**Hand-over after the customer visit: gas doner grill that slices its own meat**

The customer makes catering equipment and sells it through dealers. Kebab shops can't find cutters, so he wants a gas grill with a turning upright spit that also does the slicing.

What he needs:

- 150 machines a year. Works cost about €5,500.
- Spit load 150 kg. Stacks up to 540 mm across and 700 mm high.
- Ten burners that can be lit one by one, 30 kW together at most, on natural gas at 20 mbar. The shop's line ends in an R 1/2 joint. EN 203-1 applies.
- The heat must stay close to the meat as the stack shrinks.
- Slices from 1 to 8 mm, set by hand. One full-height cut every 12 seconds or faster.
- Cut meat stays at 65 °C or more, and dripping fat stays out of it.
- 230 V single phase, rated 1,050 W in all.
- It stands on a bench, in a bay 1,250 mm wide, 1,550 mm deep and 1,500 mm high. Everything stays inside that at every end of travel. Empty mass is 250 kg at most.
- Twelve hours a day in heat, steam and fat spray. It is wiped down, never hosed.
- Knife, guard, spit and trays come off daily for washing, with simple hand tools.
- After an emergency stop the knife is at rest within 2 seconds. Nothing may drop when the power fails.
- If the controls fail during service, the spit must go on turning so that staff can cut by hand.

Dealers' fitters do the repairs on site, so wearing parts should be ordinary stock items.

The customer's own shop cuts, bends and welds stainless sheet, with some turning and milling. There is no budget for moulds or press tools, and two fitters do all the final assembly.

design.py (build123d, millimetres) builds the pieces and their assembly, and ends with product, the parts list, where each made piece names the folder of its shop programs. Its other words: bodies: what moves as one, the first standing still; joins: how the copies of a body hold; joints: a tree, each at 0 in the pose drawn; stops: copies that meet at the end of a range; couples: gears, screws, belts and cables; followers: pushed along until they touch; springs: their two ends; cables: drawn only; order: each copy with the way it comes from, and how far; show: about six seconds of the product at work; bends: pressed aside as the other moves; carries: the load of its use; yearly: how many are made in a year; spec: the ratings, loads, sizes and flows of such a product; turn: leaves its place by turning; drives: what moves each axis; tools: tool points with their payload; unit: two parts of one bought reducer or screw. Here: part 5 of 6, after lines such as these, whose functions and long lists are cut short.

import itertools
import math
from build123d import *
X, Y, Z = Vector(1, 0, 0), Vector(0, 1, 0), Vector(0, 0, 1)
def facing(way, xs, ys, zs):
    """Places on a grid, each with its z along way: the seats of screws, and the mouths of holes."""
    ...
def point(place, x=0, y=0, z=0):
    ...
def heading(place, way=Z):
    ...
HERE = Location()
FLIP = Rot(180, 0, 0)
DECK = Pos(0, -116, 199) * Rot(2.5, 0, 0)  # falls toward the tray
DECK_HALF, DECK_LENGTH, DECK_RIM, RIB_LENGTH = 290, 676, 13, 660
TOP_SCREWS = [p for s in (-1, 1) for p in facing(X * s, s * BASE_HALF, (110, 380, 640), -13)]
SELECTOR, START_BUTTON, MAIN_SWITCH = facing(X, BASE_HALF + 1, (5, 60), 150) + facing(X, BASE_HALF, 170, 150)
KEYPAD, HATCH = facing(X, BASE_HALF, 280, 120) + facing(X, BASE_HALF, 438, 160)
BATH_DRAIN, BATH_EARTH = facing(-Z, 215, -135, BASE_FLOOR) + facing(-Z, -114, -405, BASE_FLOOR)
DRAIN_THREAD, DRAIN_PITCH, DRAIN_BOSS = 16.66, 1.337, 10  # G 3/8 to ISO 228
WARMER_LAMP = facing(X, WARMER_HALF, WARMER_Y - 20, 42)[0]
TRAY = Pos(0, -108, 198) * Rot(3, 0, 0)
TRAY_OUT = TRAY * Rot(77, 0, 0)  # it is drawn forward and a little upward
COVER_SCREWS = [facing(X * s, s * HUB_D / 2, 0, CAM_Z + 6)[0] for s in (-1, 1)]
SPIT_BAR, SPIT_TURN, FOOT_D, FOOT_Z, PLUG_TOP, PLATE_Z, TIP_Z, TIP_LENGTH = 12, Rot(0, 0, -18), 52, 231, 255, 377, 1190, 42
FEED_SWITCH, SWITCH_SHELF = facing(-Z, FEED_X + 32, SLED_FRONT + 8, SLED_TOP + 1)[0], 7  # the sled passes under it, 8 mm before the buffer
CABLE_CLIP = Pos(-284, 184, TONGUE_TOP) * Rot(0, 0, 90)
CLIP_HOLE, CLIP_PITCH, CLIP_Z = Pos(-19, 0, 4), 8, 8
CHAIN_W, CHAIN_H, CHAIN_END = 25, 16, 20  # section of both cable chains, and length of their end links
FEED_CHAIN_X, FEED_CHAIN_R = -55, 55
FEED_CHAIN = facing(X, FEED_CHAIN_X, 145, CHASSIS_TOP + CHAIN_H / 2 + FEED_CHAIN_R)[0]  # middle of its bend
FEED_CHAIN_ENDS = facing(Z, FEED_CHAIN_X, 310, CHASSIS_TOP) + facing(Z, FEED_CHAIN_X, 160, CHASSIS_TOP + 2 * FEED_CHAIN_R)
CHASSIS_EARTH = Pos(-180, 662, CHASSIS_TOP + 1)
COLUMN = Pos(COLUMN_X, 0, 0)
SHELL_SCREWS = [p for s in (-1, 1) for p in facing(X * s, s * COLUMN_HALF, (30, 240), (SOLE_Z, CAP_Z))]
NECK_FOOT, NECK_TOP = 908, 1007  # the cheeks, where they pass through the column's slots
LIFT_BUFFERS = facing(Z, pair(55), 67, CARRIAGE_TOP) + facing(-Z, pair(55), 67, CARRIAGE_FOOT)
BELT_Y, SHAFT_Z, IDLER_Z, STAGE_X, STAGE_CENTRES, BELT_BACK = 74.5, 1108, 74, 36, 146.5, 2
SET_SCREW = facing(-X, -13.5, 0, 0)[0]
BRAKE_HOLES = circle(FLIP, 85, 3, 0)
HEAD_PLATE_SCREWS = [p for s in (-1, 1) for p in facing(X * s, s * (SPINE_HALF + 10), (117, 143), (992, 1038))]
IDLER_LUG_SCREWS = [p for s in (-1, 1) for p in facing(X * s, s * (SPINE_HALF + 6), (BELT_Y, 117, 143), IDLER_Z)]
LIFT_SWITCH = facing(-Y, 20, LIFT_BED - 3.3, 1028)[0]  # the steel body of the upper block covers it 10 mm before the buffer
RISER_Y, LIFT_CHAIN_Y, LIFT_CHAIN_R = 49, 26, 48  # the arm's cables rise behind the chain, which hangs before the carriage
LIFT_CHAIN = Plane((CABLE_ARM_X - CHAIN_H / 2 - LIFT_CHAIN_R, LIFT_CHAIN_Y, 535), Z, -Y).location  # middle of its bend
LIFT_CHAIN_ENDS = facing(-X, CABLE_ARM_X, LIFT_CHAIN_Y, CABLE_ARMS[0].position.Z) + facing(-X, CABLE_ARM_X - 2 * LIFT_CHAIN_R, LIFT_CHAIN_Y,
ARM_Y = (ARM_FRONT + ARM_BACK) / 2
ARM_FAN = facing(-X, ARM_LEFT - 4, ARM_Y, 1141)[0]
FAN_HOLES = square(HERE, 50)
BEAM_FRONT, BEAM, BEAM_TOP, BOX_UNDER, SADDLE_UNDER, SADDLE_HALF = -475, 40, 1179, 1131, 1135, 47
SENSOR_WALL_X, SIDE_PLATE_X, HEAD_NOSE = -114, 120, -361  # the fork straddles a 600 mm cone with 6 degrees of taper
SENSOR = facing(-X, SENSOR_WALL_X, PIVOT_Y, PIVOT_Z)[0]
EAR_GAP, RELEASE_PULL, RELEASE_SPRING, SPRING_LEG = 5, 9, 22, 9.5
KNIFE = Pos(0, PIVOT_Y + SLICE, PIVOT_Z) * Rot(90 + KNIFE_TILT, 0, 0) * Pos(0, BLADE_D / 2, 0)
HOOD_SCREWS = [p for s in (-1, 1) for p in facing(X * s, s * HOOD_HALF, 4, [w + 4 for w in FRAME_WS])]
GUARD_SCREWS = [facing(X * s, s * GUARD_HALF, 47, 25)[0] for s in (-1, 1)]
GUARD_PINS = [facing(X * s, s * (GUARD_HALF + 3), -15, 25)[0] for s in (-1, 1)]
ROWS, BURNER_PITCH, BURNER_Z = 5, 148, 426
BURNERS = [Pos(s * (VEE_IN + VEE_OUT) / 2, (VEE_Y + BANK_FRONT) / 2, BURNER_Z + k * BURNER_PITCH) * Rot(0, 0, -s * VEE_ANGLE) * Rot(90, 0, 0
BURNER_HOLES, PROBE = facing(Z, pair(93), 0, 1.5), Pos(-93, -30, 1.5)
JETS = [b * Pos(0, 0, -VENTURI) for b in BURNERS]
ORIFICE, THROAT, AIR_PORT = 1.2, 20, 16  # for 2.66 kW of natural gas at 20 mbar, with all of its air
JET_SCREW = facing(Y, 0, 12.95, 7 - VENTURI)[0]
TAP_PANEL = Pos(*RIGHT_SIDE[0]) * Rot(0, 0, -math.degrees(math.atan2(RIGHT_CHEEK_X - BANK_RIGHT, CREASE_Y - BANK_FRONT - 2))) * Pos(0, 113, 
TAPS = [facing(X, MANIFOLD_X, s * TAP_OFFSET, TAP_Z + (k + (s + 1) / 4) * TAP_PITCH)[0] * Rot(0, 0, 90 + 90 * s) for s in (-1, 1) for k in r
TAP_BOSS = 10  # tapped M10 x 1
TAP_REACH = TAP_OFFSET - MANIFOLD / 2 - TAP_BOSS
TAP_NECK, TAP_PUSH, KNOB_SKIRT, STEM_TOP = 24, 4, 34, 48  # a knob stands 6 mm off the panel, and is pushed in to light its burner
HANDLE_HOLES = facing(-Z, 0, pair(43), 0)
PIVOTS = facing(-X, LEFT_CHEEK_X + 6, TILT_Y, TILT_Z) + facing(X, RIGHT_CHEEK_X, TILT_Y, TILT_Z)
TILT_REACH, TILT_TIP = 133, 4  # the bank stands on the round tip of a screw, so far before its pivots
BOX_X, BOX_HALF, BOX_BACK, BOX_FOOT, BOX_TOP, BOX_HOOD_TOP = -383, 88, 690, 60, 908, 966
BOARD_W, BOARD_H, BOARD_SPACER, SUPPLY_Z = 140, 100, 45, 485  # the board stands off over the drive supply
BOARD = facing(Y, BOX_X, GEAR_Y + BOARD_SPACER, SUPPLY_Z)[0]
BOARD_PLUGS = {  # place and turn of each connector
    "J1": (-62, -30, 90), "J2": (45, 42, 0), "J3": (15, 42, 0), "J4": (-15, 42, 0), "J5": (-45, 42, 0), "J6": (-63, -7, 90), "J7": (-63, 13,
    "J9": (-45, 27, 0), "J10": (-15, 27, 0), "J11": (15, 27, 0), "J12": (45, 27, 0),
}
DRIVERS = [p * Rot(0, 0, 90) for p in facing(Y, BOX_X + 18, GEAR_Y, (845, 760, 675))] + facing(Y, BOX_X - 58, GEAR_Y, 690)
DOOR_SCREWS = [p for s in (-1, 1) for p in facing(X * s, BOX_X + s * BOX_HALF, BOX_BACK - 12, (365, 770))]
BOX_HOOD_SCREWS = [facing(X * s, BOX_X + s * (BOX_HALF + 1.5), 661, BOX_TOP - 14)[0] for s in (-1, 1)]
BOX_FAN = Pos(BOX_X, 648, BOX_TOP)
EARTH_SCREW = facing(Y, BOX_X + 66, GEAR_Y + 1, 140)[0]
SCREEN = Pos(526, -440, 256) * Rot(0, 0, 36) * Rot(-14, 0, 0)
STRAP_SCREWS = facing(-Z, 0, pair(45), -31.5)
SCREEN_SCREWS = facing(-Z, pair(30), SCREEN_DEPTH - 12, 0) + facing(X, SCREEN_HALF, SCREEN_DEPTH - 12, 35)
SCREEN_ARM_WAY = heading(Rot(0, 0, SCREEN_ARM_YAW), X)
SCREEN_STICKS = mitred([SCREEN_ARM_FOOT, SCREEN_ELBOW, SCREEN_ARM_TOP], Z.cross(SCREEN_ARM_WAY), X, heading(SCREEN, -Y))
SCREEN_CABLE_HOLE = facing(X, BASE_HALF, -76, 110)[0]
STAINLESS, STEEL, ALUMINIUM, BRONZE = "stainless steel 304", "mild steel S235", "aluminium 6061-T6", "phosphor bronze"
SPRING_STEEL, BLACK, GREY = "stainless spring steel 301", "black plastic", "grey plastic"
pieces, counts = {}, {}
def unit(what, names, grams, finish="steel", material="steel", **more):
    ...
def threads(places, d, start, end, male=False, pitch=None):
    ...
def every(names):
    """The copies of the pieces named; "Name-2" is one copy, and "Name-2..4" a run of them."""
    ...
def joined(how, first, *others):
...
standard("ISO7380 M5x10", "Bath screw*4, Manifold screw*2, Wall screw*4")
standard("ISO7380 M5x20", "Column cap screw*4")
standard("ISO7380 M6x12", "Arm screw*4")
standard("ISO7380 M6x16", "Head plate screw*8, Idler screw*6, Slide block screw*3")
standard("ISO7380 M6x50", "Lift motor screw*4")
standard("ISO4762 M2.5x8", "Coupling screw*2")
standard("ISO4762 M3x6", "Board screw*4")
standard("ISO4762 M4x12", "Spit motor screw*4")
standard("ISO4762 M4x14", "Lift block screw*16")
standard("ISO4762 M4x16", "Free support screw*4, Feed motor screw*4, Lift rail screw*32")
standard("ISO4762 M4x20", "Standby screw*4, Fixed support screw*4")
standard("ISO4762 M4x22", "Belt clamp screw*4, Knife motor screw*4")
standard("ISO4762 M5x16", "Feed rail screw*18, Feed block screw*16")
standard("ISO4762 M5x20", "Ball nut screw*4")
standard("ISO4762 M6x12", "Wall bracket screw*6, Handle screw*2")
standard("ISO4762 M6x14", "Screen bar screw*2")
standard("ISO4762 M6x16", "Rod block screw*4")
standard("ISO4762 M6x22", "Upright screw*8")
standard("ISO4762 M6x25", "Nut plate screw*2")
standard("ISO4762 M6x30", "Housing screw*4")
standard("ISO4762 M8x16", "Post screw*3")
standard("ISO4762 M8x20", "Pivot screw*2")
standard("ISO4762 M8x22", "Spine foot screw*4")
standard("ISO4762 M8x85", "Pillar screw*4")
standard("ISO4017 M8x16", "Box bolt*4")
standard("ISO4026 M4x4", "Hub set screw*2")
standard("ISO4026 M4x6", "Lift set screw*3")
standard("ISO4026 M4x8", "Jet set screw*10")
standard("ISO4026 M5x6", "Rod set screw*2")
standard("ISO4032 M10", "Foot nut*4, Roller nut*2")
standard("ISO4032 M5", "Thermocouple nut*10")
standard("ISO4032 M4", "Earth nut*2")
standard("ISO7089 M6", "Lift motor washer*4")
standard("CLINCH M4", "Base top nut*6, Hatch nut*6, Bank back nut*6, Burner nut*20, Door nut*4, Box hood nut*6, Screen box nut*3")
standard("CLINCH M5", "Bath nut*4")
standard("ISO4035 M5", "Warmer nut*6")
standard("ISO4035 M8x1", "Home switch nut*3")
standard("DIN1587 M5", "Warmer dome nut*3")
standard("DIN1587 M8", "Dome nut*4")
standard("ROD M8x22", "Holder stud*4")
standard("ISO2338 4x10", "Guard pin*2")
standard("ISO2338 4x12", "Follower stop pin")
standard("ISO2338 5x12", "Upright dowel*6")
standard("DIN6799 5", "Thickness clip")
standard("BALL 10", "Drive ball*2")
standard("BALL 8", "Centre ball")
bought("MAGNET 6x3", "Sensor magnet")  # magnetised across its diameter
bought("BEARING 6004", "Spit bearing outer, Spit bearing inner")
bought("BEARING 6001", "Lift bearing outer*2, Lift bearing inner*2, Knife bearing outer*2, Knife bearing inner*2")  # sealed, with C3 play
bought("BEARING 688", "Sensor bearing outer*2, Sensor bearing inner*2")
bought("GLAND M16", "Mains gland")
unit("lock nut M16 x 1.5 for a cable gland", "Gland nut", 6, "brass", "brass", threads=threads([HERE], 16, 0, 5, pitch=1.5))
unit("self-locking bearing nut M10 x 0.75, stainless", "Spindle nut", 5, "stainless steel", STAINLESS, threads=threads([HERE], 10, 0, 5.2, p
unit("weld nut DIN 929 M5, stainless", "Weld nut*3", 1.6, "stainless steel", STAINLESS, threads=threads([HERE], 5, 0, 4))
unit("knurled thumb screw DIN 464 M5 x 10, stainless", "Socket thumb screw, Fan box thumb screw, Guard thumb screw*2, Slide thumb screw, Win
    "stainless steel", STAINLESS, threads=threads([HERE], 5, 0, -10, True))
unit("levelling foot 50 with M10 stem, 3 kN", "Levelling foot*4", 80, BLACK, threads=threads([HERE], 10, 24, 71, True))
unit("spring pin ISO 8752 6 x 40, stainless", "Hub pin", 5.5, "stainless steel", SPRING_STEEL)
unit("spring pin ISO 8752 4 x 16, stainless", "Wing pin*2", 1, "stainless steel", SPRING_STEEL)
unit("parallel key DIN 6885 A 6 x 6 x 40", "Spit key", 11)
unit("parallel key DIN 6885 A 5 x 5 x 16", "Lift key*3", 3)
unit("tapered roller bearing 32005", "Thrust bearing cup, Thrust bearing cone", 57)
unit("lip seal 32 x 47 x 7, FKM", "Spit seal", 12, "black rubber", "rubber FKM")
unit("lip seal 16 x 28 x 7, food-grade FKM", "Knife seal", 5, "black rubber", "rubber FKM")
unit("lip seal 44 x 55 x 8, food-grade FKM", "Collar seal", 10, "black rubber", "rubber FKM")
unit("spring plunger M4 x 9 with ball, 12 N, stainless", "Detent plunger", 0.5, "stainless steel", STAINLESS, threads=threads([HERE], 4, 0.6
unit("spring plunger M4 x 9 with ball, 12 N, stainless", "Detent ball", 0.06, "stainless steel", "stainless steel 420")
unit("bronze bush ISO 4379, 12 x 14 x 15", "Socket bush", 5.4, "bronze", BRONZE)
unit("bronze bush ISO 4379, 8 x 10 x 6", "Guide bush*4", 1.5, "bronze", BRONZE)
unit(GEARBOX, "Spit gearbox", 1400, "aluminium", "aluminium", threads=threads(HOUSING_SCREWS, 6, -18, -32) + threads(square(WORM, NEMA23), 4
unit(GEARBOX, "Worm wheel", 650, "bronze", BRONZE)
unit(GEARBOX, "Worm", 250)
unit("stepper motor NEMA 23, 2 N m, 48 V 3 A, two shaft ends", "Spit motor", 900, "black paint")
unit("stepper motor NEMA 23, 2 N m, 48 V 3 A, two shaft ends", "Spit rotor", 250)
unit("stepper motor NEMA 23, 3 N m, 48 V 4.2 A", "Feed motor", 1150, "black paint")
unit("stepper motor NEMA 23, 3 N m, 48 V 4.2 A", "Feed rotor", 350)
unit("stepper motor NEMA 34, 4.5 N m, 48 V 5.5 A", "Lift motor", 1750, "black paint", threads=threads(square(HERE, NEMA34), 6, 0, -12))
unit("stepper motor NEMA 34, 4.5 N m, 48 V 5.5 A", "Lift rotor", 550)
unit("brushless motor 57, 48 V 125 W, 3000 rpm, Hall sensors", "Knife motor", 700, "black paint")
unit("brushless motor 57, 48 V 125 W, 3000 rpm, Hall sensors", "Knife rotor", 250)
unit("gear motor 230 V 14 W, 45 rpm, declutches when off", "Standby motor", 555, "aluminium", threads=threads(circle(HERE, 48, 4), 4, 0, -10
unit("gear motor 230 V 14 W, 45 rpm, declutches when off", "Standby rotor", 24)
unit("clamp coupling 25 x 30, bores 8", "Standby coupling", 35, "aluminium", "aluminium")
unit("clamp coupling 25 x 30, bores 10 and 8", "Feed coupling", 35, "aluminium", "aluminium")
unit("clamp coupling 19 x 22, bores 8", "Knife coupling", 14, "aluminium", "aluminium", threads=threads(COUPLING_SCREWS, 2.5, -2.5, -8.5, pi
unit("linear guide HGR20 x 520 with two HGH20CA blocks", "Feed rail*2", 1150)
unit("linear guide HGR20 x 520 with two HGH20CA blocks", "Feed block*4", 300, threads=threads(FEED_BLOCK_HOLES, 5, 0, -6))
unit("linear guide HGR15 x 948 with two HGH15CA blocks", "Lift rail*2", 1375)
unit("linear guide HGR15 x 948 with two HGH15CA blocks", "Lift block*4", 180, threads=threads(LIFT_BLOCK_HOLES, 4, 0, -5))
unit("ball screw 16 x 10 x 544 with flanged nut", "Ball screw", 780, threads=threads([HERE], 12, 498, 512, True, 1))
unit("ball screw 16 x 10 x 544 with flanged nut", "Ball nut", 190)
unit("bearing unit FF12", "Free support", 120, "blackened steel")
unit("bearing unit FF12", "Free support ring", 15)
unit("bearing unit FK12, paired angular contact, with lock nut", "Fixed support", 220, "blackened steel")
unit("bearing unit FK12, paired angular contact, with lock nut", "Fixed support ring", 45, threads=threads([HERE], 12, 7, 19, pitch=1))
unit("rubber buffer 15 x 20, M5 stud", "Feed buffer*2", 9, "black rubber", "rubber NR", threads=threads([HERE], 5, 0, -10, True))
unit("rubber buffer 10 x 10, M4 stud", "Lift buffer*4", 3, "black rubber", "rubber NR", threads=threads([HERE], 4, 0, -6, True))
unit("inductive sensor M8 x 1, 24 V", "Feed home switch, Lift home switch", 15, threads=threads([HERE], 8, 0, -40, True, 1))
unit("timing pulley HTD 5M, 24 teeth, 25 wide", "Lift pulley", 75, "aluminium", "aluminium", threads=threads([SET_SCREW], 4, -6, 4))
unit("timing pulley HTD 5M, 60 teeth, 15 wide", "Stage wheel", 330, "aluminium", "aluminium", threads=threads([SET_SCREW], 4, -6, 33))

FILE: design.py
unit("timing pulley HTD 5M, 20 teeth, 15 wide, clamp hub", "Stage pinion", 35, "aluminium", "aluminium")
unit("idler pulley HTD 5M, 24 teeth, on two sealed ball bearings", "Idler pulley", 85, "aluminium", "aluminium")
unit("idler pulley HTD 5M, 24 teeth, on two sealed ball bearings", "Idler sleeve", 30)
unit("timing belt HTD 500-5M-15", "Stage belt", 30, "black rubber", "rubber CR")
unit("open timing belt HTD 5M-25, steel cord, 2190 long", "Lift belt", 220, "black rubber", "rubber CR")  # its ends meet in the clamp; drawn as a loop
unit("toothed clamp plate HTD 5M-25", "Belt grip", 20, "aluminium", "aluminium")
unit("power-off brake 12 N m, 24 V 20 W", "Lift brake", 750, "blackened steel", threads=threads(BRAKE_HOLES, 4, 0, -10))
unit("power-off brake 12 N m, 24 V 20 W", "Brake hub", 70, threads=threads([SET_SCREW], 4, -6, 0.4))
unit("fan 60 x 25, 24 V 2 W", "Fan*2", 60, BLACK, "PBT-GF30")
unit("fan 60 x 25 with M4 inserts, 24 V 2 W", "Lift fan", 60, BLACK, "PBT-GF30", threads=threads(FAN_HOLES, 4, 0, 25))
unit("fan filter 60", "Fan filter*3", 12, BLACK, "PA6")
unit("torsion spring, stainless, wire 1.8, 3.5 coils, 9 N mm a degree, preloaded 10 degrees", "Follower spring", 4, "stainless steel", SPRING_STEEL)
unit("magnetic angle sensor, 12 bit, 5 V, sealed", "Angle sensor", 14, BLACK, "PBT-GF30")
unit("ball knob DIN 319, M5", "Ball knob", 10, BLACK, "bakelite", threads=threads([HERE], 5, 0, 11))
unit("track roller 26 on an M10 stud", "Roller stud*2", 40, threads=threads([HERE], 10, -5, -16, True))
unit("track roller 26 on an M10 stud", "Roller*2", 30)
unit("clamp lever M8", "Clamp lever", 85, BLACK, threads=threads([HERE], 8, -12, 20, True))
unit("star knob screw DIN 6336, 40, M8 x 100 with round tip, stainless", "Tilt screw", 55, BLACK, STAINLESS, threads=threads([HERE], 8, -TILT_TIP, -100, True))
unit("radiant gas burner 2.66 kW with ceramic plaque", "Burner*10", 950, "stainless steel", STAINLESS, threads=threads([JET_SCREW], 4, 0, -8))
unit("radiant gas burner 2.66 kW with ceramic plaque", "Plaque*10", 220, "#f2701c paint", "ceramic")
unit("flame thermocouple M5", "Thermocouple*10", 4, "copper", "copper", threads=threads([HERE], 5, 0, -10, True))
unit(f"plug-in elbow gas jet, orifice {ORIFICE}, with 6 mm compression fitting", "Jet*10", 35, "brass", "brass")  # LPG takes an orifice of 0.85
unit("safety gas tap with magnet valve, for 150 C", "Gas tap*10", 170, "brass", "brass", threads=threads(facing(X, 0, 0, 0), 10, TAP_NECK, TAP_REACH + TAP_BOSS, True, 1))
unit("sealing lock nut M10 x 1 with PTFE ring, for gas", "Tap nut*10", 4, "brass", "brass", threads=threads([HERE], 10, 0, 5, pitch=1))  # locks a tap where it points at its hole
unit("safety gas tap with magnet valve, for 150 C", "Tap plug*10", 30, "brass", "brass")
unit("gas knob 60 for an 8 mm D stem, with spring clip", "Gas knob*10", 45, BLACK, "PA6-GF30")
unit("bridge handle 86, M6", "Handle", 45, BLACK, "PA6-GF30", threads=threads(HANDLE_HOLES, 6, 0, -12))
unit("heating plate 230 V 650 W with thermostat and thermal fuse", "Warmer", 400, "aluminium", "aluminium")
unit("weld stud ISO 13918 M4 x 10, stainless", "Earth stud", 1, "stainless steel", STAINLESS, threads=threads([HERE], 4, 1, 10, True))
unit("weld stud ISO 13918 M5 x 35, stainless", "Warmer stud*3", 5, "stainless steel", STAINLESS, threads=threads([HERE], 5, 1, 35, True))
unit("angle drain cock G 3/8 with hose tail, for 120 C", "Drain cock", 120, "chrome", "brass", threads=threads([HERE], DRAIN_THREAD, 0, -DRAIN_BOSS, True, DRAIN_PITCH))
unit("angle drain cock G 3/8 with hose tail, for 120 C", "Cock plug", 35, "chrome", "brass")
unit("strain relief cord bush 9", "Cord bush", 1, GREY, "silicone")
unit("neon pilot lamp 230 V 0.2 W in a push-in silicone body", "Warmer lamp", 2, "light grey plastic", "silicone")
unit("grommet 11 for a 2 mm wall", "Base grommet", 1, "black rubber", "silicone")
unit("grommet 11 for a 3 mm wall", "Stub grommet", 1, "black rubber", "silicone")
unit("edge grommet strip for a 4 mm wall", "Port grommet, Wall grommet", 2, "black rubber", "silicone")
unit("edge grommet strip for a 2 mm wall", "Cable sleeve", 1, "black rubber", "silicone")
unit("screw-on cable clamp for three 6 mm cables", "Cable clip", 12, BLACK, "PA6")
unit("band cable chain 12 x 22, R 48, cut to length, with end links", "Chain end*4", 3, BLACK, "PA6")  # the links between the ends are drawn with the cables
unit("strip brush 480 with 40 mm bristles in a drip profile", "Brush holder", 75, "aluminium", "aluminium")
unit("strip brush 480 with 40 mm bristles in a drip profile", "Slot brush", 25, BLACK, "PA6", flexible=True)
unit("self-adhesive sealing lip 15 x 1095", "Slot lip*2", 28, "light grey plastic", "silicone", flexible=True)
NECK = threads([HERE], 22, 0, -12, True, 1)
unit("ring nut M22 x 1 of a panel switch", "Switch nut*4", 2, BLACK, "PA6", threads=threads([HERE], 22, 0, 6, pitch=1))
unit("changeover selector switch 22 mm, 230 V 10 A", "Standby selector", 45, BLACK, "PA6", threads=NECK)
unit("push button 22 mm, 24 V, two make contacts", "Start button", 35, "green plastic", "PA6", threads=NECK)
unit("two-pole isolator switch 22 mm, 230 V 16 A", "Main switch", 90, BLACK, "PA6", threads=NECK)
unit("emergency stop switch 22 mm, two break contacts", "Stop switch", 60, "#f2c718 plastic", "PA6", threads=NECK)
unit("emergency stop switch 22 mm, two break contacts", "Stop mushroom", 15, "#d42a24 plastic", "PA6")
unit("membrane keypad, six keys", "Keypad", 20, "light grey plastic", "PET")
unit("touch panel 4.3 inch, 24 V 7 W", "Touchscreen", 220, "light grey plastic", "PC", threads=threads(STRAP_SCREWS, 4, -1.5, -10))
unit("touch panel 4.3 inch, 24 V 7 W", "Touch glass", 30, BLACK, "glass")
unit("sensor junction block, four ports, 24 V 4 A", "Junction block", 60, BLACK, "PA6")
unit("ring cable lug M4, earth", "Earth lug*3", 0.5, "brass", "brass")
unit("hexagon spacer M3 x 45", "Board spacer*4", 10, "brass", "brass", threads=threads([HERE], 3, -BOARD_SPACER, -BOARD_SPACER - 6, True) + threads([HERE], 3, 0, -7))
unit("stepper driver 48 V 5.6 A with enable input, stall detection and ready output", "Stepper driver*3", 280, "black paint", "aluminium")
unit("brushless driver 48 V 8 A", "Knife driver", 250, "black paint", "aluminium")
unit("power supply 230 V to 48 V, 750 W", "Drive supply", 1400, "aluminium", "aluminium")
unit("wire-wound resistor 6.8 ohm 25 W in an aluminium case", "Braking resistor*2", 16, "aluminium", "aluminium")
unit("mounting rail EN 60715, 35 x 7.5 x 156", "Mounting rail*2", 52, "zinc steel")
unit("rail power supply 230 V to 24 V, 60 W", "Logic supply", 190, GREY, "PC V0")
unit("rail safety relay 24 V, two channels, monitored reset, in a DIN 43880 case", "Safety relay", 180, "yellow plastic", "PC V0")
unit("rail contactor 25 A with mirror contact, coil 24 V", "Contactor", 230, GREY, "PC V0")
unit("rail relay with two changeover contacts 8 A, coil 24 V", "Braking relay", 60, GREY, "PC V0")
unit("rail circuit breaker and fuse, two poles, 6 A", "Circuit breaker", 220, "white plastic", "PC V0")
unit("rail mains filter 230 V 6 A", "Mains filter", 200, GREY, "PC V0")
unit("rail terminal block with earth terminals", "Terminal block", 90, GREY, "PA6")

bodies = {
    "base": [],
    # the spit only stands on its hub: it lifts off, and turns free once the cam lets the drive balls down. They are one body here
    "spit": every("Worm wheel, Spit bearing inner, Thrust bearing cone, Spit shaft, Spit key, Spit hub, Hub pin, Hub cover, Hub set screw, Detent plunger, Centre ball, Foot plug, Foot tube, Foot cap, Spit bar, Spit tip, Large plate, Middle plate, Small plate"),
    "fat pan": every("Fat pan"),
    "tray": every("Meat tray, Left tray side, Right tray side, Left strainer, Right strainer"),
    "cock": every("Cock plug"),
    "release cam": every("Release cam"),
    "detent": every("Detent ball"),
    "front ball": every("Drive ball-1"),
    "rear ball": every("Drive ball-2"),
    "worm": every("Worm, Spit rotor, Standby coupling, Standby rotor"),
    "feed screw": every("Ball screw, Free support ring, Fixed support ring, Feed coupling, Feed rotor"),
    "column": every("Feed block, Feed sled, Feed block screw, Nut plate, Nut plate screw, Ball nut, Ball nut screw, Spine, Spine foot, Spine foot screw, Column sole, Column cap, Column cap screw, Left shell, Right shell, Shell screw, "
                    "Centre strip, Strip tab, Strip screw, Slot hood, Slot lip, Lift fan, Fan filter-1, Lift fan screw, Lift rail, Lift rail screw, Left head plate, Right head plate, Head plate screw, Lift bearing outer, Stage belt, Lift motor, "
                    "Motor spacer, Lift motor washer, Lift motor screw, Cable arm, Cable arm screw, Cable clip, Cable post, Cable post screw-1..3, Chain end-2..3, Chain screw-3..6, "
                    "Lift brake, Brake screw, Idler lug, Idler screw, Idler axle, Idler sleeve, Lift belt, Lift home switch, Home switch nut-3, Junction block, Junction screw"),
    "lift shaft": every("Lift bearing inner, Lift shaft, Lift key, Lift pulley, Stage wheel, Brake hub, Lift set screw"),
    "lift rotor": every("Lift rotor, Stage pinion"),
    "idler": every("Idler pulley"),
    "arm": every("Lift block, Lift carriage, Lift block screw, Lift buffer, Belt grip, Belt clamp, Belt clamp screw, Chain lug, Chain end-4, Chain screw-7..8, "
                 "Lift cheek, Bracket side, Bracket cover, Strut, Strut plate, Strut flange, Arm, Arm sole, Weld nut-1, Arm screw, Fan plate, Fan-1, Fan filter-2, Arm fan screw, "
                 "Fan box, Fan box floor, Fan box thumb screw, Sensor box, Sensor floor, Sensor wall, Left stub, Right stub, Saddle, Side plate, Side deflector, Front bulkhead, Rear bulkhead, Guide bush, Splash shield, Follower stop pin, "
                 "Sensor cartridge, Sensor bearing outer, Follower spring, Angle sensor, Wall grommet, Cable sleeve, Release sleeve, Release spring, Thickness spring"),
    "knife unit": every("Back plate, Weld nut-2..3, Guide rod, Guide rod screw, Hood frame, Spindle housing, Nose screw, Knife bearing outer, Knife seal, Knife motor, Knife motor screw, Knife hood, Hood end, Knife hood screw, Blade guard, Guard thumb screw, Guard pin"),
    "blade": every("Knife bearing inner, Knife spindle, Bearing spacer, Spindle nut, Knife coupling, Coupling screw, Knife rotor, Blade, Blade screw"),
    "thickness screw": every("Thickness screw, Thickness clip"),
    "follower": every("Follower bar, Left ear, Right ear, Sensor bearing inner, Sensor shaft, Magnet collar, Sensor magnet"),
    "release pin": every("Release pin, Release collar, Ball knob"),
    # thumb screws and the clamp lever are listed tight, with the body that they clamp
    "carriage": every("Slide block, Slide bush, Slide block screw, Left cheek, Right cheek, Crossbar, Hose guard, Roller stud, Roller nut, Slide thumb screw, Tilt nut"),
    "tilt screw": every("Tilt screw"),
    "front roller": every("Roller-1"),
    "rear roller": every("Roller-2"),
    "bank": every("Pivot bush, Pivot screw, Pivot boss, Clamp spacer, Clamp lever, Tilt lug, Burner panel, Left bank side, Right bank side, Bank floor, Bank top, Bank back, Bank back screw, Bank back nut, "
                  "Burner, Plaque, Burner screw, Burner nut, Wire guard, Thermocouple, Thermocouple nut, Jet, Jet set screw, Tap boss, "
                  "Manifold, Manifold cap, Manifold boss, Manifold screw, Gas inlet, Gas tap, Tap nut, Handle, Handle screw, " + PIPES),
    "left wing": every("Left wing, Wing rod-1, Wing bar-1, Wing pin-1, Wing thumb screw-1"),
    "right wing": every("Right wing, Wing rod-2, Wing bar-2, Wing pin-2, Wing thumb screw-2"),
    **{f"tap {k}": every(f"Tap plug-{k}, Gas knob-{k}") for k in TEN},
}

joins = [  # welds are TIG; nuts and studs are projection welded
    *joined("weld", "Base tub", "Pan runner", "Drain tube"), *joined("weld", "Gutter side", "Base top", "Fat gutter"), *joined("weld", "Fat gutter", "Drain spout"),
    *joined("weld", "Drip deck", "Deck rib", "Deck tab", "Deck collar"), *joined("weld", "Deck rib", "Rib cap"),
    *joined("weld", "Meat tray", "Left tray side", "Right tray side"), *joined("weld", "Arm sole", "Weld nut-1"), *joined("weld", "Back plate", "Weld nut-2..3"),
    *joined("weld", "Tray rail, Warmer stud, Earth stud, Drain boss", "Water bath"), *joined("weld", "Foot tube", "Foot plug", "Foot cap"),
    *joined("weld", "Spit bar", "Foot plug", "Foot cap", "Spit tip"),
    *joined("weld", "Post", "Post foot", "Post slant", "Box lug", "Channel spacer", "Corner plate"), *joined("weld", "Post boom", "Post slant", "Post cap", "Post pad"),
    *joined("weld", "Channel rail", "Channel spacer", "Channel stop"), *joined("weld", "Holder arm", "Socket sleeve"), *joined("weld", "Spine", "Spine foot", "Column sole"),
    *joined("weld", "Centre strip", "Strip tab-2", "Slot hood"), *joined("weld", "Lift cheek", "Lift carriage", "Strut", "Bracket side"),
    *joined("weld", "Lift carriage", "Chain lug"), *joined("weld", "Bracket side", "Bracket cover"), *joined("weld", "Strut plate", "Strut", "Strut flange"),
    *joined("weld", "Arm", "Arm sole", "Fan plate", "Sensor box"), *joined("weld", "Sensor box", "Sensor floor", "Sensor wall"), *joined("weld", "Left stub", "Sensor wall"),
    *joined("weld", "Saddle", "Left stub", "Right stub", "Front bulkhead", "Rear bulkhead"), *joined("weld", "Side plate", "Right stub", "Side deflector", "Release sleeve"),
    *joined("weld", "Fan box", "Fan box floor"), *joined("weld", "Knife hood", "Hood end"), *joined("weld", "Follower bar", "Left ear", "Right ear"),
    *joined("weld", "Crossbar", "Left cheek", "Right cheek", "Hose guard"), *joined("weld", "Tilt lug", "Bank floor", "Right bank side"),
    *joined("weld", "Burner panel", "Left bank side", "Right bank side", "Bank floor", "Bank top"), *joined("weld", "Left bank side", "Bank floor", "Bank top", "Pivot boss-1"),
    *joined("weld", "Right bank side", "Bank floor", "Bank top", "Pivot boss-2..3"), *joined("weld", "Manifold", "Manifold cap", "Manifold boss", "Tap boss", "Gas inlet"),
    *joined("weld", "Left wing, Right wing", "Wing rod", "Wing bar"), *joined("weld", "Screen stub", "Screen bar", "Screen arm"),
    *joined("weld", "Screen arm", "Screen back"), *joined("weld", "Screen cheek", "Screen box", "Screen hood"),
    *joined("rests", "Drip deck", "Base top"), *joined("rests", "Left strainer, Right strainer", "Meat tray"),
    *joined("rests", "Large plate, Middle plate, Small plate", "Foot cap, Large plate, Middle plate"), *joined("rests", "Splash shield", "Sensor box", "Right stub"),
    *joined("press", "Spit housing", "Spit bearing outer", "Thrust bearing cup", "Spit seal"), *joined("press", "Deck collar", "Collar seal"), *joined("press", "Chassis", "Upright dowel"),
    *joined("press", "Spit shaft", "Spit bearing inner", "Thrust bearing cone", "Hub pin"),
    *joined("press", "Hub pin", "Spit hub"), *joined("press", "Centre ball", "Hub cover"), *joined("press", "Lift bearing outer", "Left head plate, Right head plate"),
    *joined("press", "Lift shaft", "Lift bearing inner"), *joined("press", "Idler axle", "Idler sleeve"), *joined("press", "Guide bush", "Front bulkhead, Rear bulkhead"),
    *joined("press", "Spindle housing", "Knife bearing outer", "Knife seal"), *joined("press", "Knife spindle", "Knife bearing inner"), *joined("weld", "Back plate", "Guard pin"),
    *joined("weld", "Sensor wall", "Follower stop pin"), *joined("press", "Sensor wall", "Sensor cartridge"),
    *joined("press", "Sensor cartridge", "Sensor bearing outer"), *joined("glue", "Angle sensor", "Sensor cartridge"),
    *joined("press", "Sensor shaft", "Sensor bearing inner", "Magnet collar"), *joined("glue", "Magnet collar", "Sensor magnet"), *joined("press", "Slide block", "Slide bush", "Tilt nut"),
    *joined("press", "Spit socket", "Socket bush"), *joined("press", "Wing rod", "Wing pin"), *joined("weld", "Wire guard", "Burner"),
    *joined("press", "Base top nut", "Base top"), *joined("press", "Hatch nut, Bath nut", "Base tub"), *joined("press", "Burner nut", "Burner panel"),
    *joined("press", "Bank back nut", "Left bank side, Right bank side"), *joined("press", "Door nut", "Box door"),
    *joined("press", "Box hood nut", "Control box"), *joined("press", "Screen box nut", "Screen back"),
    *joined("press", "Gas knob", "Tap plug"),  # pushed onto a D stem, where its spring clip grips
    *joined("press", "Ball screw", "Free support ring"),  # a push fit, kept by the unit's circlip
    *joined("clamp", "Standby coupling", "Spit rotor", "Standby rotor"), *joined("clamp", "Feed coupling", "Ball screw", "Feed rotor"),
    *joined("clamp", "Knife coupling", "Knife spindle", "Knife rotor"), *joined("clamp", "Stage pinion", "Lift rotor"),
    *joined("glue", "Keypad", "Base tub"), *joined("glue", "Touch glass", "Touchscreen"), *joined("glue", "Slot lip", "Centre strip"), *joined("crimp", "Slot brush", "Brush holder"),
    *joined("snap", "Logic supply, Safety relay, Contactor, Braking relay", "Mounting rail-1"), *joined("snap", "Circuit breaker, Mains filter, Terminal block", "Mounting rail-2"),
    *joined("crimp", PIPES, "Gas tap", "Jet"),  # a union nut squeezes an olive onto each end, and can be undone
]

KNIFE_BACK, KNIFE_UP, DECK_UP, TRAY_UP, PANEL_OUT, PANEL_ALONG, SCREEN_OUT = heading(KNIFE), heading(KNIFE, Y), heading(DECK), heading(TRAY), heading(TAP_PANEL,
    X), heading(TAP_PANEL, Y), heading(SCREEN, -Y)

order = [  # screws of the drives, the rails and the knife unit are set with thread-locker, and gas threads with sealant
    put("Base tub"), put("Pan runner", -Z), put("Drain tube", Z, 220), put("Bath nut", Y), put("Hatch nut-1..2", -X), put("Hatch nut-3..6", X), put("Chassis", Z, 230),
    put("Wall bracket, Upright dowel", Z, 200), put("Wall bracket screw", Z, 200), put("Wall screw-1..2", X),
    *(step for k in range(1, 5) for step in aside(f"foot {k}", -Z, 30, put(f"Levelling foot-{k}"), put(f"Foot nut-{k}", Z))),
    put("Feed rail-1, Feed block-1..2", Z, 220), put("Feed rail-2, Feed block-3..4", Z, 220), put("Feed rail screw-4..9, Feed rail screw-13..18", Z, 200),
    shifted("Feed block", Y * 200, put("Feed rail screw-1..3, Feed rail screw-10..12", Z, 200)),
    *aside("feed unit", Z, 220,
           put("Feed sled"), put("Nut plate", Z), put("Nut plate screw", Z, 70), put("Ball screw, Ball nut", -Y, 540), put("Ball nut screw", -Y, 110),
           *aside("free end", -Y, 60, put("Front upright"), put("Feed buffer-1", Y), put("Switch bracket", Y), put("Cable post screw-4..5", Y, 50),
                  put("Feed home switch", Z, 70), put("Home switch nut-1", -Z), put("Home switch nut-2", Z, 60),
                  put("Free support, Free support ring", -Y), put("Free support screw", -Y)),
           *aside("fixed end", Y, 90, put("Rear upright"), put("Feed buffer-2", -Y), put("Fixed support, Fixed support ring", Y), put("Fixed support screw", Y)),
           put("Feed coupling", Y), *aside("feed motor", Y, 40, put("Motor upright"), put("Feed motor, Feed rotor", Y), put("Feed motor screw", Y, 120))),
    put("Feed block screw", Z, 160),
    *aside("spit drive", Z, 220,
           put("Spit gearbox, Worm wheel, Worm"), put("Spit motor, Spit rotor", Y), put("Spit motor screw", Y, 100), put("Spit bridge", Z),
           # the tapered bearing comes apart: its cone is pressed onto the bare shaft, and the shaft then into the ball bearing, with a tube under the inner ring
           *aside("spit bearings", Z, 100, put("Spit housing"), put("Spit bearing outer, Spit bearing inner", Z, 60), put("Thrust bearing cup", Z),
                  *aside("spit shaft", Z, 140, put("Spit shaft"), put("Thrust bearing cone", -Z, 130)), put("Spit seal", Z), put("Spit key", X)),
           put("Housing screw", Z, 100), put("Spit hub", Z), put("Hub pin", X, 60), put("Release cam", -Y, 60), put("Detent plunger, Detent ball", -X),
           put("Drive ball", Z), put("Hub cover", Z), *each("Hub set screw", COVER_SCREWS),
           put("Centre ball", Z), put("Standby coupling", Y), put("Pillar screw", Z, 100), put("Bridge pillar", -Z, 90)),
    *aside("standby motor", [Y * 25, Z * 220], 0, put("Standby upright"), put("Standby motor, Standby rotor", Y), put("Standby screw", -Y)),
    put("Upright screw", Z, 200),
    *aside("column", [Z * 8, X * -160], 0,
           put("Spine"), put("Column sole", -Z), put("Spine foot", Y, 80), put("Lift home switch", -Y, 60), put("Home switch nut-3", [Y * 36, Z * 50]),
           put("Junction block", Y), put("Junction screw", Y, 50), put("Cable arm", X), put("Cable arm screw", X),
           put("Lift rail-1, Lift block-1..2", -Y, 120), put("Lift rail-2, Lift block-3..4", -Y, 120),
           put("Lift rail screw-1..13, Lift rail screw-17..29", -Y), shifted("Lift block", Z * -200, put("Lift rail screw-14..16, Lift rail screw-30..32", -Y)),
           *aside("lift drive", Z, 120,
                  put("Right head plate"), put("Lift bearing outer-2, Lift bearing inner-2", -X),
                  *aside("countershaft", -X, 40, put("Lift shaft"), put("Lift key-2..3", Y), put("Stage wheel", X), put("Lift pulley", -X, 90), put("Lift key-1", Y),
                         put("Brake hub", -X), put("Lift set screw", -Y, 50)),
                  put("Lift motor washer", X), put("Lift motor screw", X, 60), put("Motor spacer", -X, 50),
                  *aside("lift motor", -X, 60, put("Lift motor, Lift rotor"), put("Stage pinion", X)),
                  {**put("Stage belt"), "in_place": "wound"},  # an endless belt, laid round the wheel as the shaft goes in and then over the pinion
                  *aside("brake", -X, 60, put("Left head plate"), put("Lift bearing outer-1, Lift bearing inner-1", X), put("Lift brake", X), put("Brake screw", -X))),
           *each("Head plate screw", HEAD_PLATE_SCREWS), put("Idler lug-1", -X), put("Idler lug-2", X),
           *aside("idler", -Y, 110, put("Idler axle"), put("Idler sleeve, Idler pulley", X, 80)), *each("Idler screw", IDLER_LUG_SCREWS),
           *aside("bracket", -Y, 100, put("Lift carriage"), put("Lift cheek, Chain lug", -Y), put("Strut", Z, 80), put("Strut plate", -Y), put("Strut flange", -Y),
                  put("Bracket side-1", -X), put("Bracket side-2", X), put("Bracket cover", -Z, 160), *each("Lift buffer", LIFT_BUFFERS)),
           put("Lift block screw-1..8", [Y * -16, X * -60]), put("Lift block screw-9..16", [Y * -16, X * 60]),
           put("Belt grip", [Y * -50, Z * 260]), {**put("Lift belt"), "in_place": "threaded"}, put("Belt clamp", -Y), put("Belt clamp screw", -Y),
           put("Chain end-3..4", -Y, 80), put("Chain screw-5..8", [X * -30, Y * -60]),
           put("Strip tab-1", -Y), put("Strip screw-1, Strip screw-3", -Y),
           *aside("strip", Z, 1200, put("Centre strip"), put("Strip tab-2", Y), put("Slot hood", -Y), put("Slot lip-1", -X), put("Slot lip-2", X)),
           put("Column cap", Z), put("Column cap screw", Z), put("Strip screw-2, Strip screw-4", -Y),
           *aside("left shell", -X, 100, put("Left shell"), put("Lift fan", X, 80), put("Fan filter-1", -X), put("Lift fan screw", -X)),
           put("Right shell", X, 200), *each("Shell screw", SHELL_SCREWS)),
    put("Cable clip", [X * 30, Z * 160]), put("Spine foot screw", Z, 160), put("Cable post, Earth lug-2", Z, 200), put("Cable post screw-1..2, Earth screw-2", Z, 200),
    put("Chain end-1..2", [X * 30, Z * 200]), put("Cable post screw-3, Chain screw-1..4", Z, 200), put("Brush holder, Slot brush", Z, 170), put("Hatch screw-3..6", [X * -12, Z * 120]),
    put("Switch plate", X), put("Standby selector, Start button, Main switch, Keypad", X, 50), put("Switch nut-1..3", [X * -45, Z * 120]), put("Port hatch", X), put("Hatch screw-1..2", X),
    put("Base grommet", X), put("Rod block", X), put("Rod block screw", -X), put("Rod web", Z, 110), put("Wall screw-3..4", -X),
    *aside("screen", X, 40,
           put("Screen bar"), put("Screen stub", X), put("Screen arm", SCREEN_ARM_WAY), put("Screen back", SCREEN_OUT),
           *each("Screen box nut", [p * FLIP for p in SCREEN_SCREWS], SCREEN), put("Stub grommet", heading(SCREEN_STICKS[0][0], X)),
           *aside("screen box", SCREEN_OUT, 60, put("Screen box"), put("Screen cheek-1", heading(SCREEN, -X)), put("Screen cheek-2", heading(SCREEN, X)),
               put("Screen hood", heading(SCREEN)),
                  put("Touchscreen, Touch glass", SCREEN_OUT, 90), put("Stop switch, Stop mushroom", SCREEN_OUT, 60),
                  put("Switch nut-4, Screen strap", -SCREEN_OUT, 90), put("Screen box screw-4..5", -SCREEN_OUT, 90)),
           *each("Screen box screw-1..3", SCREEN_SCREWS, SCREEN)),
    put("Screen bar screw", [X * -60, Z * 200]),
    *aside("post", Z, 220,
           put("Post"), put("Post foot", -Z), put("Post slant", Z), put("Post boom", -Y), put("Post cap", -Y), put("Post pad", Z), put("Box lug", -Y), put("Corner plate", Y),
           put("Channel spacer", X), put("Channel rail", X), put("Channel stop", X)),
    put("Post screw", [Z * 190, X * 150, Z * 1100]), *aside("base top", [Z * 42, Y * -820], 0, put("Base top"), put("Base top nut-1..3", X),
        put("Base top nut-4..6", -X), put("Gutter side", -DECK_UP), put("Fat gutter", -DECK_UP), put("Drain spout", -DECK_UP)), *each("Base top screw", TOP_SCREWS),
    *aside("control box", Y, 120,
           put("Control box"), put("Box hood nut-1", X), put("Box hood nut-2", -X), put("Box hood nut-3..6", -Z),
           *aside("electrics", Y, 120,
                  put("Mounting plate"), put("Board spacer", Y), put("Stepper driver, Knife driver, Drive supply, Braking resistor, Mounting rail", Y, 60), put("Earth lug-1", Y),
                  put("Module screw, Mounting rail screw, Earth screw-1", Y, 90), put("Control board", Y), put("Board screw", Y),
                  put("Logic supply, Safety relay, Contactor, Braking relay, Circuit breaker, Mains filter, Terminal block", Y, 80)),
           put("Mains gland", -Z), put("Gland nut", Z, 20), put("Fan-2", Z), put("Fan filter-3", Z), put("Box fan screw", Z, 50), put("Box hood", Z, 70),
           *each("Box hood screw", BOX_HOOD_SCREWS)),
    put("Box bolt", -Y), put("Port grommet", [X * -12, Y * 60]), *aside("box door", Y, 40, put("Box door"), put("Door nut-1..2", X), put("Door nut-3..4", -X)),
    *each("Door screw", DOOR_SCREWS),
    *aside("water bath", -Y, 400,
           put("Water bath"), put("Tray rail", Z), put("Warmer stud, Earth stud, Drain boss", -Z), put("Drain cock, Cock plug", -Z),
           put("Earth nut-1", -Z), put("Earth lug-3", -Z), put("Earth nut-2", -Z),
           put("Warmer", -Z, 50), put("Warmer nut-1..3", -Z), put("Warmer nut-4..6", -Z),
           *aside("warmer cover", -Z, 50, put("Warmer cover"), put("Cord bush", Y), put("Warmer lamp", X)), put("Warmer dome nut", -Z)),
    put("Bath screw", -Y),
    *aside("drip deck", [heading(Rot(-2, 0, 0), -Y) * 760], 0, put("Drip deck"), put("Deck rib", DECK_UP), put("Rib cap", DECK_UP), put("Deck collar, Deck tab", DECK_UP),
           put("Collar seal", Z), turn={"at": point(DECK, y=DECK_LENGTH), "axis": -X, "angle": 4.5}),
    *aside("arm", -Y, 100,
           put("Saddle"), put("Front bulkhead, Rear bulkhead", KNIFE_UP, 60), put("Left stub", -X), put("Right stub", X), put("Side plate", X), put("Release sleeve", X),
           put("Side deflector", Z),
           put("Sensor wall", -X), put("Sensor box", -X), put("Sensor floor", -Z), put("Arm", -X),
           *aside("arm sole", -Z, 40, put("Arm sole"), put("Weld nut-1", Z)), put("Fan plate", -X),
           put("Guide bush-1..2", -KNIFE_BACK, 90), put("Guide bush-3..4", [KNIFE_BACK * 8, KNIFE_UP * 80]), put("Follower stop pin", X),
           put("Wall grommet", [X * (13 - SADDLE_HALF - SENSOR_WALL_X), Y * -30, Z * 90]), put("Cable sleeve", [X * 10, Y * -30, Z * 90]),
           *aside("sensor", [X * 70, Y * 80], 0,
                  # a tube backs the first inner ring as the shaft goes in; the second bearing is pressed by both rings, with shaft and cartridge on a stepped anvil
                  put("Sensor cartridge"), put("Sensor bearing outer-1, Sensor bearing inner-1", X), put("Sensor shaft", X),
                  put("Sensor bearing outer-2, Sensor bearing inner-2", -X),
                  # a jig clocks the collar to the shaft's flats, and the cartridge to the wall: that sets the spring's preload
                  put("Follower spring", -X), put("Magnet collar", -X), put("Sensor magnet", -X), put("Angle sensor", -X)),
           put("Release spring", -X, 50), put("Release pin", -X, 70), put("Release collar", X), put("Ball knob", X),
           put("Fan-1", -X), put("Fan filter-2", -X), put("Arm fan screw", -X, 50), *aside("fan box", -X, 110, put("Fan box"), put("Fan box floor", -Z)),
           put("Fan box thumb screw", -Z)),
    put("Arm screw", -Z),
    *aside("follower", [X * 4.5, Y * 60], 0, put("Follower bar"), put("Left ear", -X), put("Right ear", X), **shifted("Release pin, Release collar, Ball knob", X * RELEASE_PULL, {})),
    put("Guide rod", -KNIFE_BACK, 200),
    *aside("knife unit", KNIFE_UP, 100,
           put("Spindle housing"), put("Knife bearing outer-1, Knife bearing inner-1", -KNIFE_BACK), put("Knife seal", -KNIFE_BACK),
           put("Knife spindle", -KNIFE_BACK, 80), put("Bearing spacer", KNIFE_BACK, 70), put("Knife bearing outer-2, Knife bearing inner-2", KNIFE_BACK, 60),
           put("Spindle nut", KNIFE_BACK, 50), put("Hood frame-1", -KNIFE_BACK),
           *aside("back plate", -KNIFE_BACK, 200, put("Back plate"), put("Weld nut-2..3", KNIFE_BACK), *each("Guard pin", GUARD_PINS)),
           put("Nose screw", -KNIFE_BACK), put("Knife coupling", KNIFE_BACK), put("Hood frame-2", KNIFE_BACK, 120), put("Knife motor, Knife rotor", KNIFE_BACK, 130),
           put("Knife motor screw", KNIFE_BACK, 120), put("Coupling screw", KNIFE_UP, 60)),
    put("Guide rod screw", -KNIFE_BACK), *aside("knife hood", KNIFE_BACK, 200, put("Knife hood"), put("Hood end", KNIFE_BACK), put("Thickness screw", KNIFE_BACK, 50),
        put("Thickness clip", -X, 15), put("Thickness spring", -KNIFE_BACK)),
    *each("Knife hood screw", HOOD_SCREWS), put("Blade", -KNIFE_BACK, 30), put("Blade screw", -KNIFE_BACK), put("Blade guard", -KNIFE_BACK, 60),
    *each("Guard thumb screw", GUARD_SCREWS, travel=14),
    put("Splash shield", [Z * 8, Y * -240]),
    *aside("burner bank", [X * 30, Z * 60, X * 700], 0,
           put("Burner panel"), put("Burner nut-1..10", -heading(BURNERS[0])), put("Burner nut-11..20", -heading(BURNERS[-1])),
           *aside("left bank side", Y, 40, put("Left bank side"), put("Bank back nut-1..3", -Y)),
           *aside("right bank side", Y, 40, put("Right bank side"), put("Bank back nut-4..6", -Y)),
           put("Tilt lug", -Z), put("Bank floor", -Z), put("Bank top", Z), put("Pivot boss-1", X), put("Pivot boss-2..3", -X),
           put("Handle", PANEL_OUT), put("Handle screw", -PANEL_OUT, 20),
           *aside("manifold", [PANEL_OUT * -35, Y * 280], 0,
                  put("Manifold"), put("Manifold cap-1", -Z), put("Manifold cap-2", Z), put("Manifold boss", PANEL_OUT), put("Gas inlet, Tap boss-6..10", PANEL_ALONG),
                  put("Tap boss-1..5", -PANEL_ALONG),
                  *(step for k, way in zip(TEN, (heading(TAP_PANEL * p, X) for p in TAPS)) for step in aside(f"tap {k}", -way, 40, put(f"Gas tap-{k}, Tap plug-{k}"), put(f"Tap nut-{k}", way)))),
           put("Manifold screw", PANEL_OUT), put("Gas knob", PANEL_OUT),
           *(step for k, pipe in zip(TEN, every(PIPES)) for step in aside(f"pipe {k}", [PANEL_OUT * -9, Y * 40, X * (30 if k > ROWS else 1), Y * 240], 0, put(pipe),
               put(f"Jet-{k}", heading(JETS[k - 1], -X)))),
           *(step for k, way in zip(TEN, map(heading, BURNERS)) for step in aside(f"burner {k}", way, 120, put(f"Burner-{k}, Plaque-{k}"), put(f"Wire guard-{k}", way))),
           *each("Burner screw", [b for b in BURNERS for _ in BURNER_HOLES]), *each("Thermocouple", BURNERS), put("Jet set screw", Z, 20),
           put("Thermocouple nut-1..5", -heading(BURNERS[0]), 15), put("Thermocouple nut-6..10", [heading(BURNERS[-1]) * -45, heading(BURNERS[-1], X) * 54, Y * 220]),
           put("Bank back", Y), put("Bank back screw", Y),
           *aside("left wing", -Y, 40, put("Left wing"), put("Wing rod-1", Y), put("Wing bar-1", -X)),
           *aside("right wing", -Y, 40, put("Right wing"), put("Wing rod-2", Y), put("Wing bar-2", X)),
           put("Wing pin", -Z), put("Wing thumb screw", Z),
           *aside("carriage", -Z, 200,
                  put("Crossbar"), put("Left cheek", -X), put("Right cheek", X), put("Hose guard", -Z), put("Roller stud-1, Roller-1", -X),
                  put("Roller stud-2, Roller-2", -X), put("Roller nut", X),
                  *aside("slide block", -Z, 80, put("Slide block"), put("Slide bush-1", -Y), put("Slide bush-2", Y), put("Tilt nut", Z)), put("Slide block screw", Z)),
           *each("Pivot bush", PIVOTS), *each("Pivot screw", PIVOTS), put("Clamp spacer", X), put("Clamp lever", X, 60)),
    put("Slide rod", -Y, 660), put("Rod set screw", X), put("Slide thumb screw", -Z, 20), put("Tilt screw", -Z, 90),
    *aside("spit", [Z * 14, Y * -150, X * 600], 0, put("Foot plug"), put("Spit bar", Z), put("Foot tube", Z, 960), put("Foot cap", Z, 840), put("Spit tip", Z)),
    put("Holder stud", Z), *aside("holder", Z, 70, put("Holder arm"), put("Socket sleeve", -Z)), put("Dome nut", Z),
    *aside("socket", Z, 120, put("Spit socket"), put("Socket bush", -Z)), put("Socket thumb screw", X),
    put("Large plate", heading(SPIT_TURN, -Y), 200), put("Middle plate", heading(SPIT_TURN, X), 340), put("Small plate", heading(SPIT_TURN, -Y), 280),
    *aside("tray", heading(TRAY_OUT), 420, put("Meat tray"), put("Left tray side", -X), put("Right tray side", X), put("Left strainer, Right strainer", TRAY_UP, 80)),
    put("Fat pan", X, 400),
]


def joint(name, kind, on, moves, place, span=None, **more):
    return {"name": name, "type": kind, "on": on, "moves": moves, "at": point(place), "axis": heading(place), **({"range": span} if span else {}), **more}


def cable(d, *runs, finish="black rubber"):
    """Each run is a body and the corners of the way along it."""
    through = []
    for body, *corners in runs:
        corners = [Vector(p) for p in corners]
        ways = [(b - a).normalized() for a, b in zip(corners, corners[1:])]
        through.append([body, corners[0], ways[0]])
        for corner, before, after in zip(corners[1:], ways, ways[1:]):
            setback = max(3 * d * math.tan(math.radians(before.get_angle(after) / 2)), d)
            through += [[body, corner - before * setback, before], [body, corner + after * setback, after]]
        through.append([body, corners[-1], ways[-1]])
    return {"d": d, "finish": finish, "through": through}


def on(frame, *corners):
    return [point(frame, *p) for p in corners]


def plug(number):
    return point(BOARD, *BOARD_PLUGS[f"J{number}"][:2], 8)


def trunk(lane, x):
    """From the board (lanes 0 to 3), the braking relay (4) or a driver, down the side of the control box and through the port, to x in the base."""
    y, z = 627 + 6.5 * lane, 168 - 8 * lane
    if lane < 4:
        level = 420 - 7 * lane
        start = [plug(lane + 2), (plug(lane + 2).X, 669, level), (-318, 669, level), (-305, y, level - 60)]
    elif lane == 4:
        start = [(-315, y, 280)]
    else:
        terminal = point(DRIVERS[7 - lane], 0, -39, 39)
        start = [terminal, (-305, y, terminal.Z)]
    return [*start, (-305, y, 255), (-312 - 6 * lane, 664, 215), (-312 - 6 * lane, 664, z), (x, 664, z)]


def mains_trunk(x, z, turn):
    """From the terminal block through the port."""
    return [(x, 640, 157), (x, 640, 145), (x, 664, z), (turn, 664, z)]


def chain_bend(bend, radius, across):
    return [point(bend * Rot(0, 0, -angle), 0, -radius, across) for angle in range(0, 181, 30)]


def chain(bend, radius, ends, fixed, moving):
    """A cable chain between its end links, on two bodies. It is drawn as a smooth round sleeve"""
    start, end = (point(p, z=CHAIN_H / 2) for p in ends)
    way, crown = heading(bend, X), point(bend, -radius)
    through = [[fixed, start, -way], [fixed, point(bend, y=-radius), -way], [fixed, crown, heading(bend, Y)], [fixed, point(bend, y=radius), way], [moving, end, way]]
    return {"d": CHAIN_H, "finish": BLACK, "through": through}

def to_column(lane, hole):
    """From the control box round the bend of the feed's chain, and from its moving end through hole -1, 0 or 1 of the clip."""
    x, (_, y, low) = FEED_CHAIN_X + 6.5 * hole, point(CABLE_CLIP, CLIP_PITCH * hole, 0, CLIP_Z)
    fixed, moving = (point(end, 6.5 * hole, 0, CHAIN_H / 2) for end in FEED_CHAIN_ENDS)
    return (("base", *trunk(lane, x), (x, 560, fixed.Z), *chain_bend(FEED_CHAIN, FEED_CHAIN_R, 6.5 * hole)),
            ("column", moving, (x, y + 10, moving.Z), (-205, y, moving.Z), (-250, y, low)))


def to_arm(hand):
    """Round the bend of the lift's chain, and from its moving end over the left cheek, and through the strut and the arm."""
    fixed, moving = (point(end, 4.5 * hand, 0, CHAIN_H / 2) for end in LIFT_CHAIN_ENDS)
    z = NECK_TOP + 13 + 4 * hand
    return (on(COLUMN, fixed + Z * (100 - 30 * hand), *chain_bend(LIFT_CHAIN, LIFT_CHAIN_R, -4.5 * hand), (moving.X, moving.Y, fixed.Z)),
            on(COLUMN, moving, (moving.X, moving.Y, z - 22), (-21.7, moving.Y, z), (-21.7, -32, z), (-8 * hand, -80, 997), (-8 * hand, -360, 1113),
                (-8 * hand, ARM_Y - 6 * hand, 1152), (90, ARM_Y - 6 * hand, 1153)))


def probe_lead(k):
    return cable(2, ("bank", *on(BURNERS[k] * PROBE, (0, 0, -10), (0, 0, -60), (203, -5, -60)), *on(TAP_PANEL * TAPS[k], (-36, 0, -25), (-36, 0, 0), (-24, 0, 0))), finish="copper")


def twin(body, apart, *corners):
    """A red and a black lead side by side."""
    return [cable(1.8, (body, *(Vector(p) + apart * side for p in corners)), finish=finish) for side, finish in ((1, "red plastic"), (-1, BLACK))]


def link(d, *corners, finish="grey plastic"):
    return cable(d, ("base", *corners), finish=finish)


(LIFT_RUN, LIFT_TAIL), (KNIFE_RUN, KNIFE_TAIL), (SIGNAL_RUN, SIGNAL_TAIL) = to_column(5, 0), to_column(4, 1), to_column(3, -1)
(KNIFE_LOOP, KNIFE_ARM), (SENSOR_LOOP, SENSOR_ARM) = to_arm(-1), to_arm(1)

# Supply rails
#   230 V, 6 A: mains cord, terminal block, main switch, circuit breaker, mains filter. The warmer has a cord of its own (2.8 A).
#   Behind the contactor, the selector feeds the drive supply or the standby motor, never both: the standby motor turns a dead stepper.
#   48 V, 15.6 A: drive supply. The four drives take 580 W together at their peaks.
#   24 V, 2.5 A: logic supply, for the board, touchscreen, relays, brake, fans and home switches.
#   5 V, 0.2 A: the board's regulator, for its controller, the drivers' inputs and the angle sensor.
# Loads
#   spit motor (3 A), feed motor (4.2 A), lift motor (5.5 A): stepper drivers 1, 2 and 3 on board J9 to J11; lanes 7, 6 and 5
#   knife motor and its Hall sensors (6 A peak): knife driver on board J12, and the braking relay; lane 4
#   lift brake, lift fan, lift home switch, arm fan, angle sensor: board J5; lane 3 to the junction block on the spine
#   touchscreen and stop button: board J4, which passes the stop contacts on to the safety relay at J6; lane 2
#   keypad and start button: board J3; lane 1. Feed home switch: board J2; lane 0. Box fan: board J8
#   standby motor (230 V): selector; the lower mains trunk
# Stopping
#   The stop button drops the safety relay, and with it the contactor, the lift brake and the braking relay. That relay lays the knife motor
#   on two resistors, which stop the blade in half a second. Only the start button's second contact, through the contactor's mirror contact, resets it.
#   The ready outputs of the stepper drivers lie in series at board J7: a stall, a fault or the loss of 48 V closes the lift brake without the controller.
# Earth: from the terminal block to a screw on the mounting plate and one on the chassis; from the warmer's cord to a stud on the water bath.
# The cables are tied every 200 mm. Ties, and the single cores at terminals, are not drawn
cables = [
    cable(8, ("base", (-413, 800, 4), (-413, 652, 4), (-413, 652, 100), (-366, 640, 125), (-366, 640, 157))),
    cable(7, ("base", *mains_trunk(-340, 101, 230), (230, 170, 150), point(MAIN_SWITCH, z=-36))),
    cable(6, ("base", *mains_trunk(-352, 92, 205), (205, 5, 150), point(SELECTOR, z=-36))),
    cable(5, ("base", point(SELECTOR, 0, -6, -36), (190, 5, 144), (190, 245, 95), (68, 245, 95))),
    cable(6, ("base", *trunk(7, -20), (-20, 130, 95), (11.5, 130, 95))),
    cable(6, ("base", *trunk(6, -125), (-125, 615, 132), (-153.5, 615, 132))),
    chain(FEED_CHAIN, FEED_CHAIN_R, FEED_CHAIN_ENDS, "base", "column"),
    chain(COLUMN * LIFT_CHAIN, LIFT_CHAIN_R, [COLUMN * p for p in LIFT_CHAIN_ENDS], "column", "arm"),
    cable(6, LIFT_RUN, (*LIFT_TAIL, *on(COLUMN, (6, 184, 124), (6, 200, 1065)))),
    cable(6, KNIFE_RUN, (*KNIFE_TAIL, *on(COLUMN, (36, 192, 124), (36, 236, 124), (58, 236, 51), (58, RISER_Y - 3, 51), (58, RISER_Y - 3, 585), (31, 53, 650), (31, 53, 690)), *KNIFE_LOOP),
          ("arm", *KNIFE_ARM, (-185, -419, 1153), (SENSOR_WALL_X - 18, -455, 1159), (-24, -455, 1159), (-14, -480, 1150)), ("knife unit", *on(KNIFE, (-6, -37, 128), (0, -28.5, 146)))),
    cable(5, SIGNAL_RUN, (*SIGNAL_TAIL, *on(COLUMN, (-14, 176, 124), (-14, 176, 835)))),
    cable(4, ("column", *on(COLUMN, (-36, 172, 885), (-36, 172, SHAFT_Z), (-36, 121.5, SHAFT_Z)))),
    cable(3, ("column", *on(COLUMN, (-12, 170, 885), (-12, 170, 920), (20, 170, 1000), (20, 170, 1066), (20, 148, 1066), point(LIFT_SWITCH, z=-52), point(LIFT_SWITCH, z=-40)))),
    cable(3, ("column", *on(COLUMN, (-36, 182, 885), (-36, 182, 897), (-53, 200, 915), (-53, 200, 930)))),
    cable(4, ("column", *on(COLUMN, (-36, 176, 835), (-36, 176, 800), (-58, 176, 740), (-58, 176, 51), (-58, RISER_Y + 5, 51), (48, RISER_Y + 5, 51),
        (59, RISER_Y + 5, 270), (59, RISER_Y + 5, 630)), *SENSOR_LOOP),
        ("arm", *SENSOR_ARM, (-230, -431, 1145), (SENSOR_WALL_X - 55, -431, 1145), point(SENSOR, z=56.5), point(SENSOR, z=44))),
    *twin("arm", Z, point(SENSOR, -5, 0, 44), point(SENSOR, -5, 0, 50), (SENSOR_WALL_X - 50, -440, 1164), (-420, -440, 1158), point(ARM_FAN, 0, 0, -15), point(ARM_FAN)),
    cable(6, ("base", *trunk(2, 180), point(SCREEN_CABLE_HOLE, z=-115), point(SCREEN_CABLE_HOLE, z=23), (312, -126, 73), *on(SCREEN_STICKS[0][0], (30, 0, 5), (-3, 0, 5)),
              point(SCREEN_STICKS[1][0], z=30), point(SCREEN_STICKS[1][0], z=SCREEN_STICKS[1][1] - 12), *on(SCREEN, (-2, 58, 58), (-22, 30, 80)))),
    *twin("base", heading(SCREEN, X), *on(SCREEN, (20, 30, 75), (20, 50, 75), (0, 50, 30), (0, 36, 30))),
    cable(4, ("base", *trunk(1, 245), (245, 280, 120), point(KEYPAD))),
    *twin("base", Z, point(KEYPAD, -3.6), (240, 276.4, 120), (240, 60, 135), point(START_BUTTON, z=-36)),
    cable(3, ("base", *trunk(0, -132), (-132, 640, 66), (-132, -25, 66), (-132, -25, 165), point(FEED_SWITCH, z=-60), point(FEED_SWITCH, z=-40))),
    cable(6, ("base", (-222, 800, 3), (-222, 700, 3), (-222, 600, 34), (-222, -130, 34), (-110, -270, 34), (-110, -372, 34), (-80, -385, 44)), finish="black silicone"),
    *twin("base", Y, point(WARMER_LAMP, z=-2.5), (112, -400, 42), (100, -400, 48)),
    link(2, (-100, -380, 47.3), (-114, -380, 47.3), point(BATH_EARTH, 0, -4.5, 4.7), finish="green plastic"),
    link(3, (-332, 640, 157), (-332, 640, 110), (-326, 664, 84), (-215, 664, 84), point(CHASSIS_EARTH, -4.5, 0, 0.7), finish="green plastic"),
    # inside the control box
    link(3, (-335, 630, 157), (-335, 630, 140), point(EARTH_SCREW, -4.5), finish="green plastic"),
    link(4, (-362, 634, 213), (-362, 634, 248), (-446, 634, 248), (-446, 634, 226)),
    link(4, (-437, 634, 144), (-437, 634, 122), (-395, 634, 122), (-395, 634, 145)),
    link(4, (-405, 648, 225), (-405, 648, 234), (-420, 648, 246), (-420, 648, 255)),
    link(4, (-385, 648, 225), (-385, 648, 236), (-362, 648, 248), (-362, 648, 258)),
    link(4, (-345, 630, 213), (-345, 630, 258)),
    link(4, (-368, 626, 213), (-368, 626, 240), (-463, 626, 240), (-463, 626, 358), (-420, 626, 358), (-420, 626, 377.5)),
    link(3, (-345, 630, 342), (-345, 630, 358), (-323, 630, 358), (-323, 630, 342)),
    link(3, (-388, 655, 345), (-388, 655, 358), (-364, 655, 358), (-364, 655, 342)),
    link(6, (-441, 669, 651), (-441, 669, 622), (-439, 642, 580), (-439, 642, 366), (-323, 642, 366), (-323, 642, 342)),
    link(3, (-327, 624, 342), (-327, 624, 471)), link(3, (-327, 624, 499), (-327, 624, 556)),
    link(4, (-425, 636, 592.5), (-441, 636, 641)),
    *(link(4, (x, 640, 592.5), (x, 640, 605), (x, 666, 630), (x, 666, p.position.Z - 30), (x, 656, p.position.Z - 6)) for x, p in zip((-398, -392, -386), DRIVERS)),
    *(link(3, plug(k), (plug(k).X, back, 480), (x, back, p.position.Z - 40), (x, y, p.position.Z))
      for k, p, x, y, back in zip(range(9, 13), DRIVERS, (-376, -368, -360, -441), (660, 660, 660, 674), (681, 681, 681, 685))),
    link(3, plug(7), (-458, 676, 490), (-458, 676, 560), (-340, 676, 630), (-340, 655, 669)),
    *(link(3, (-340, 655, p.position.Z + 6), (-340, 655, q.position.Z - 6)) for p, q in zip(DRIVERS[1:3], DRIVERS)),
    link(4, (-445, 634, 345), (-445, 634, 358), (-463, 669, 400), (-463, 669, plug(1).Z), plug(1)),
    link(4, (-398, 650, 345), (-398, 650, 358), (-458, 650, 358), (-458, 669, plug(6).Z), plug(6)),
    *twin("base", X, plug(8), (BOX_X, 674, 560), (BOX_X, 674, 865), (BOX_X, 648, 892), point(BOX_FAN)),
    *map(probe_lead, range(2 * ROWS)),
]


product = {
    "name": "Robotic gas doner grill, ten burners, 150 kg",
    "yearly": 150,
    "pieces": pieces,
    "bodies": bodies,
    "joins": joins,
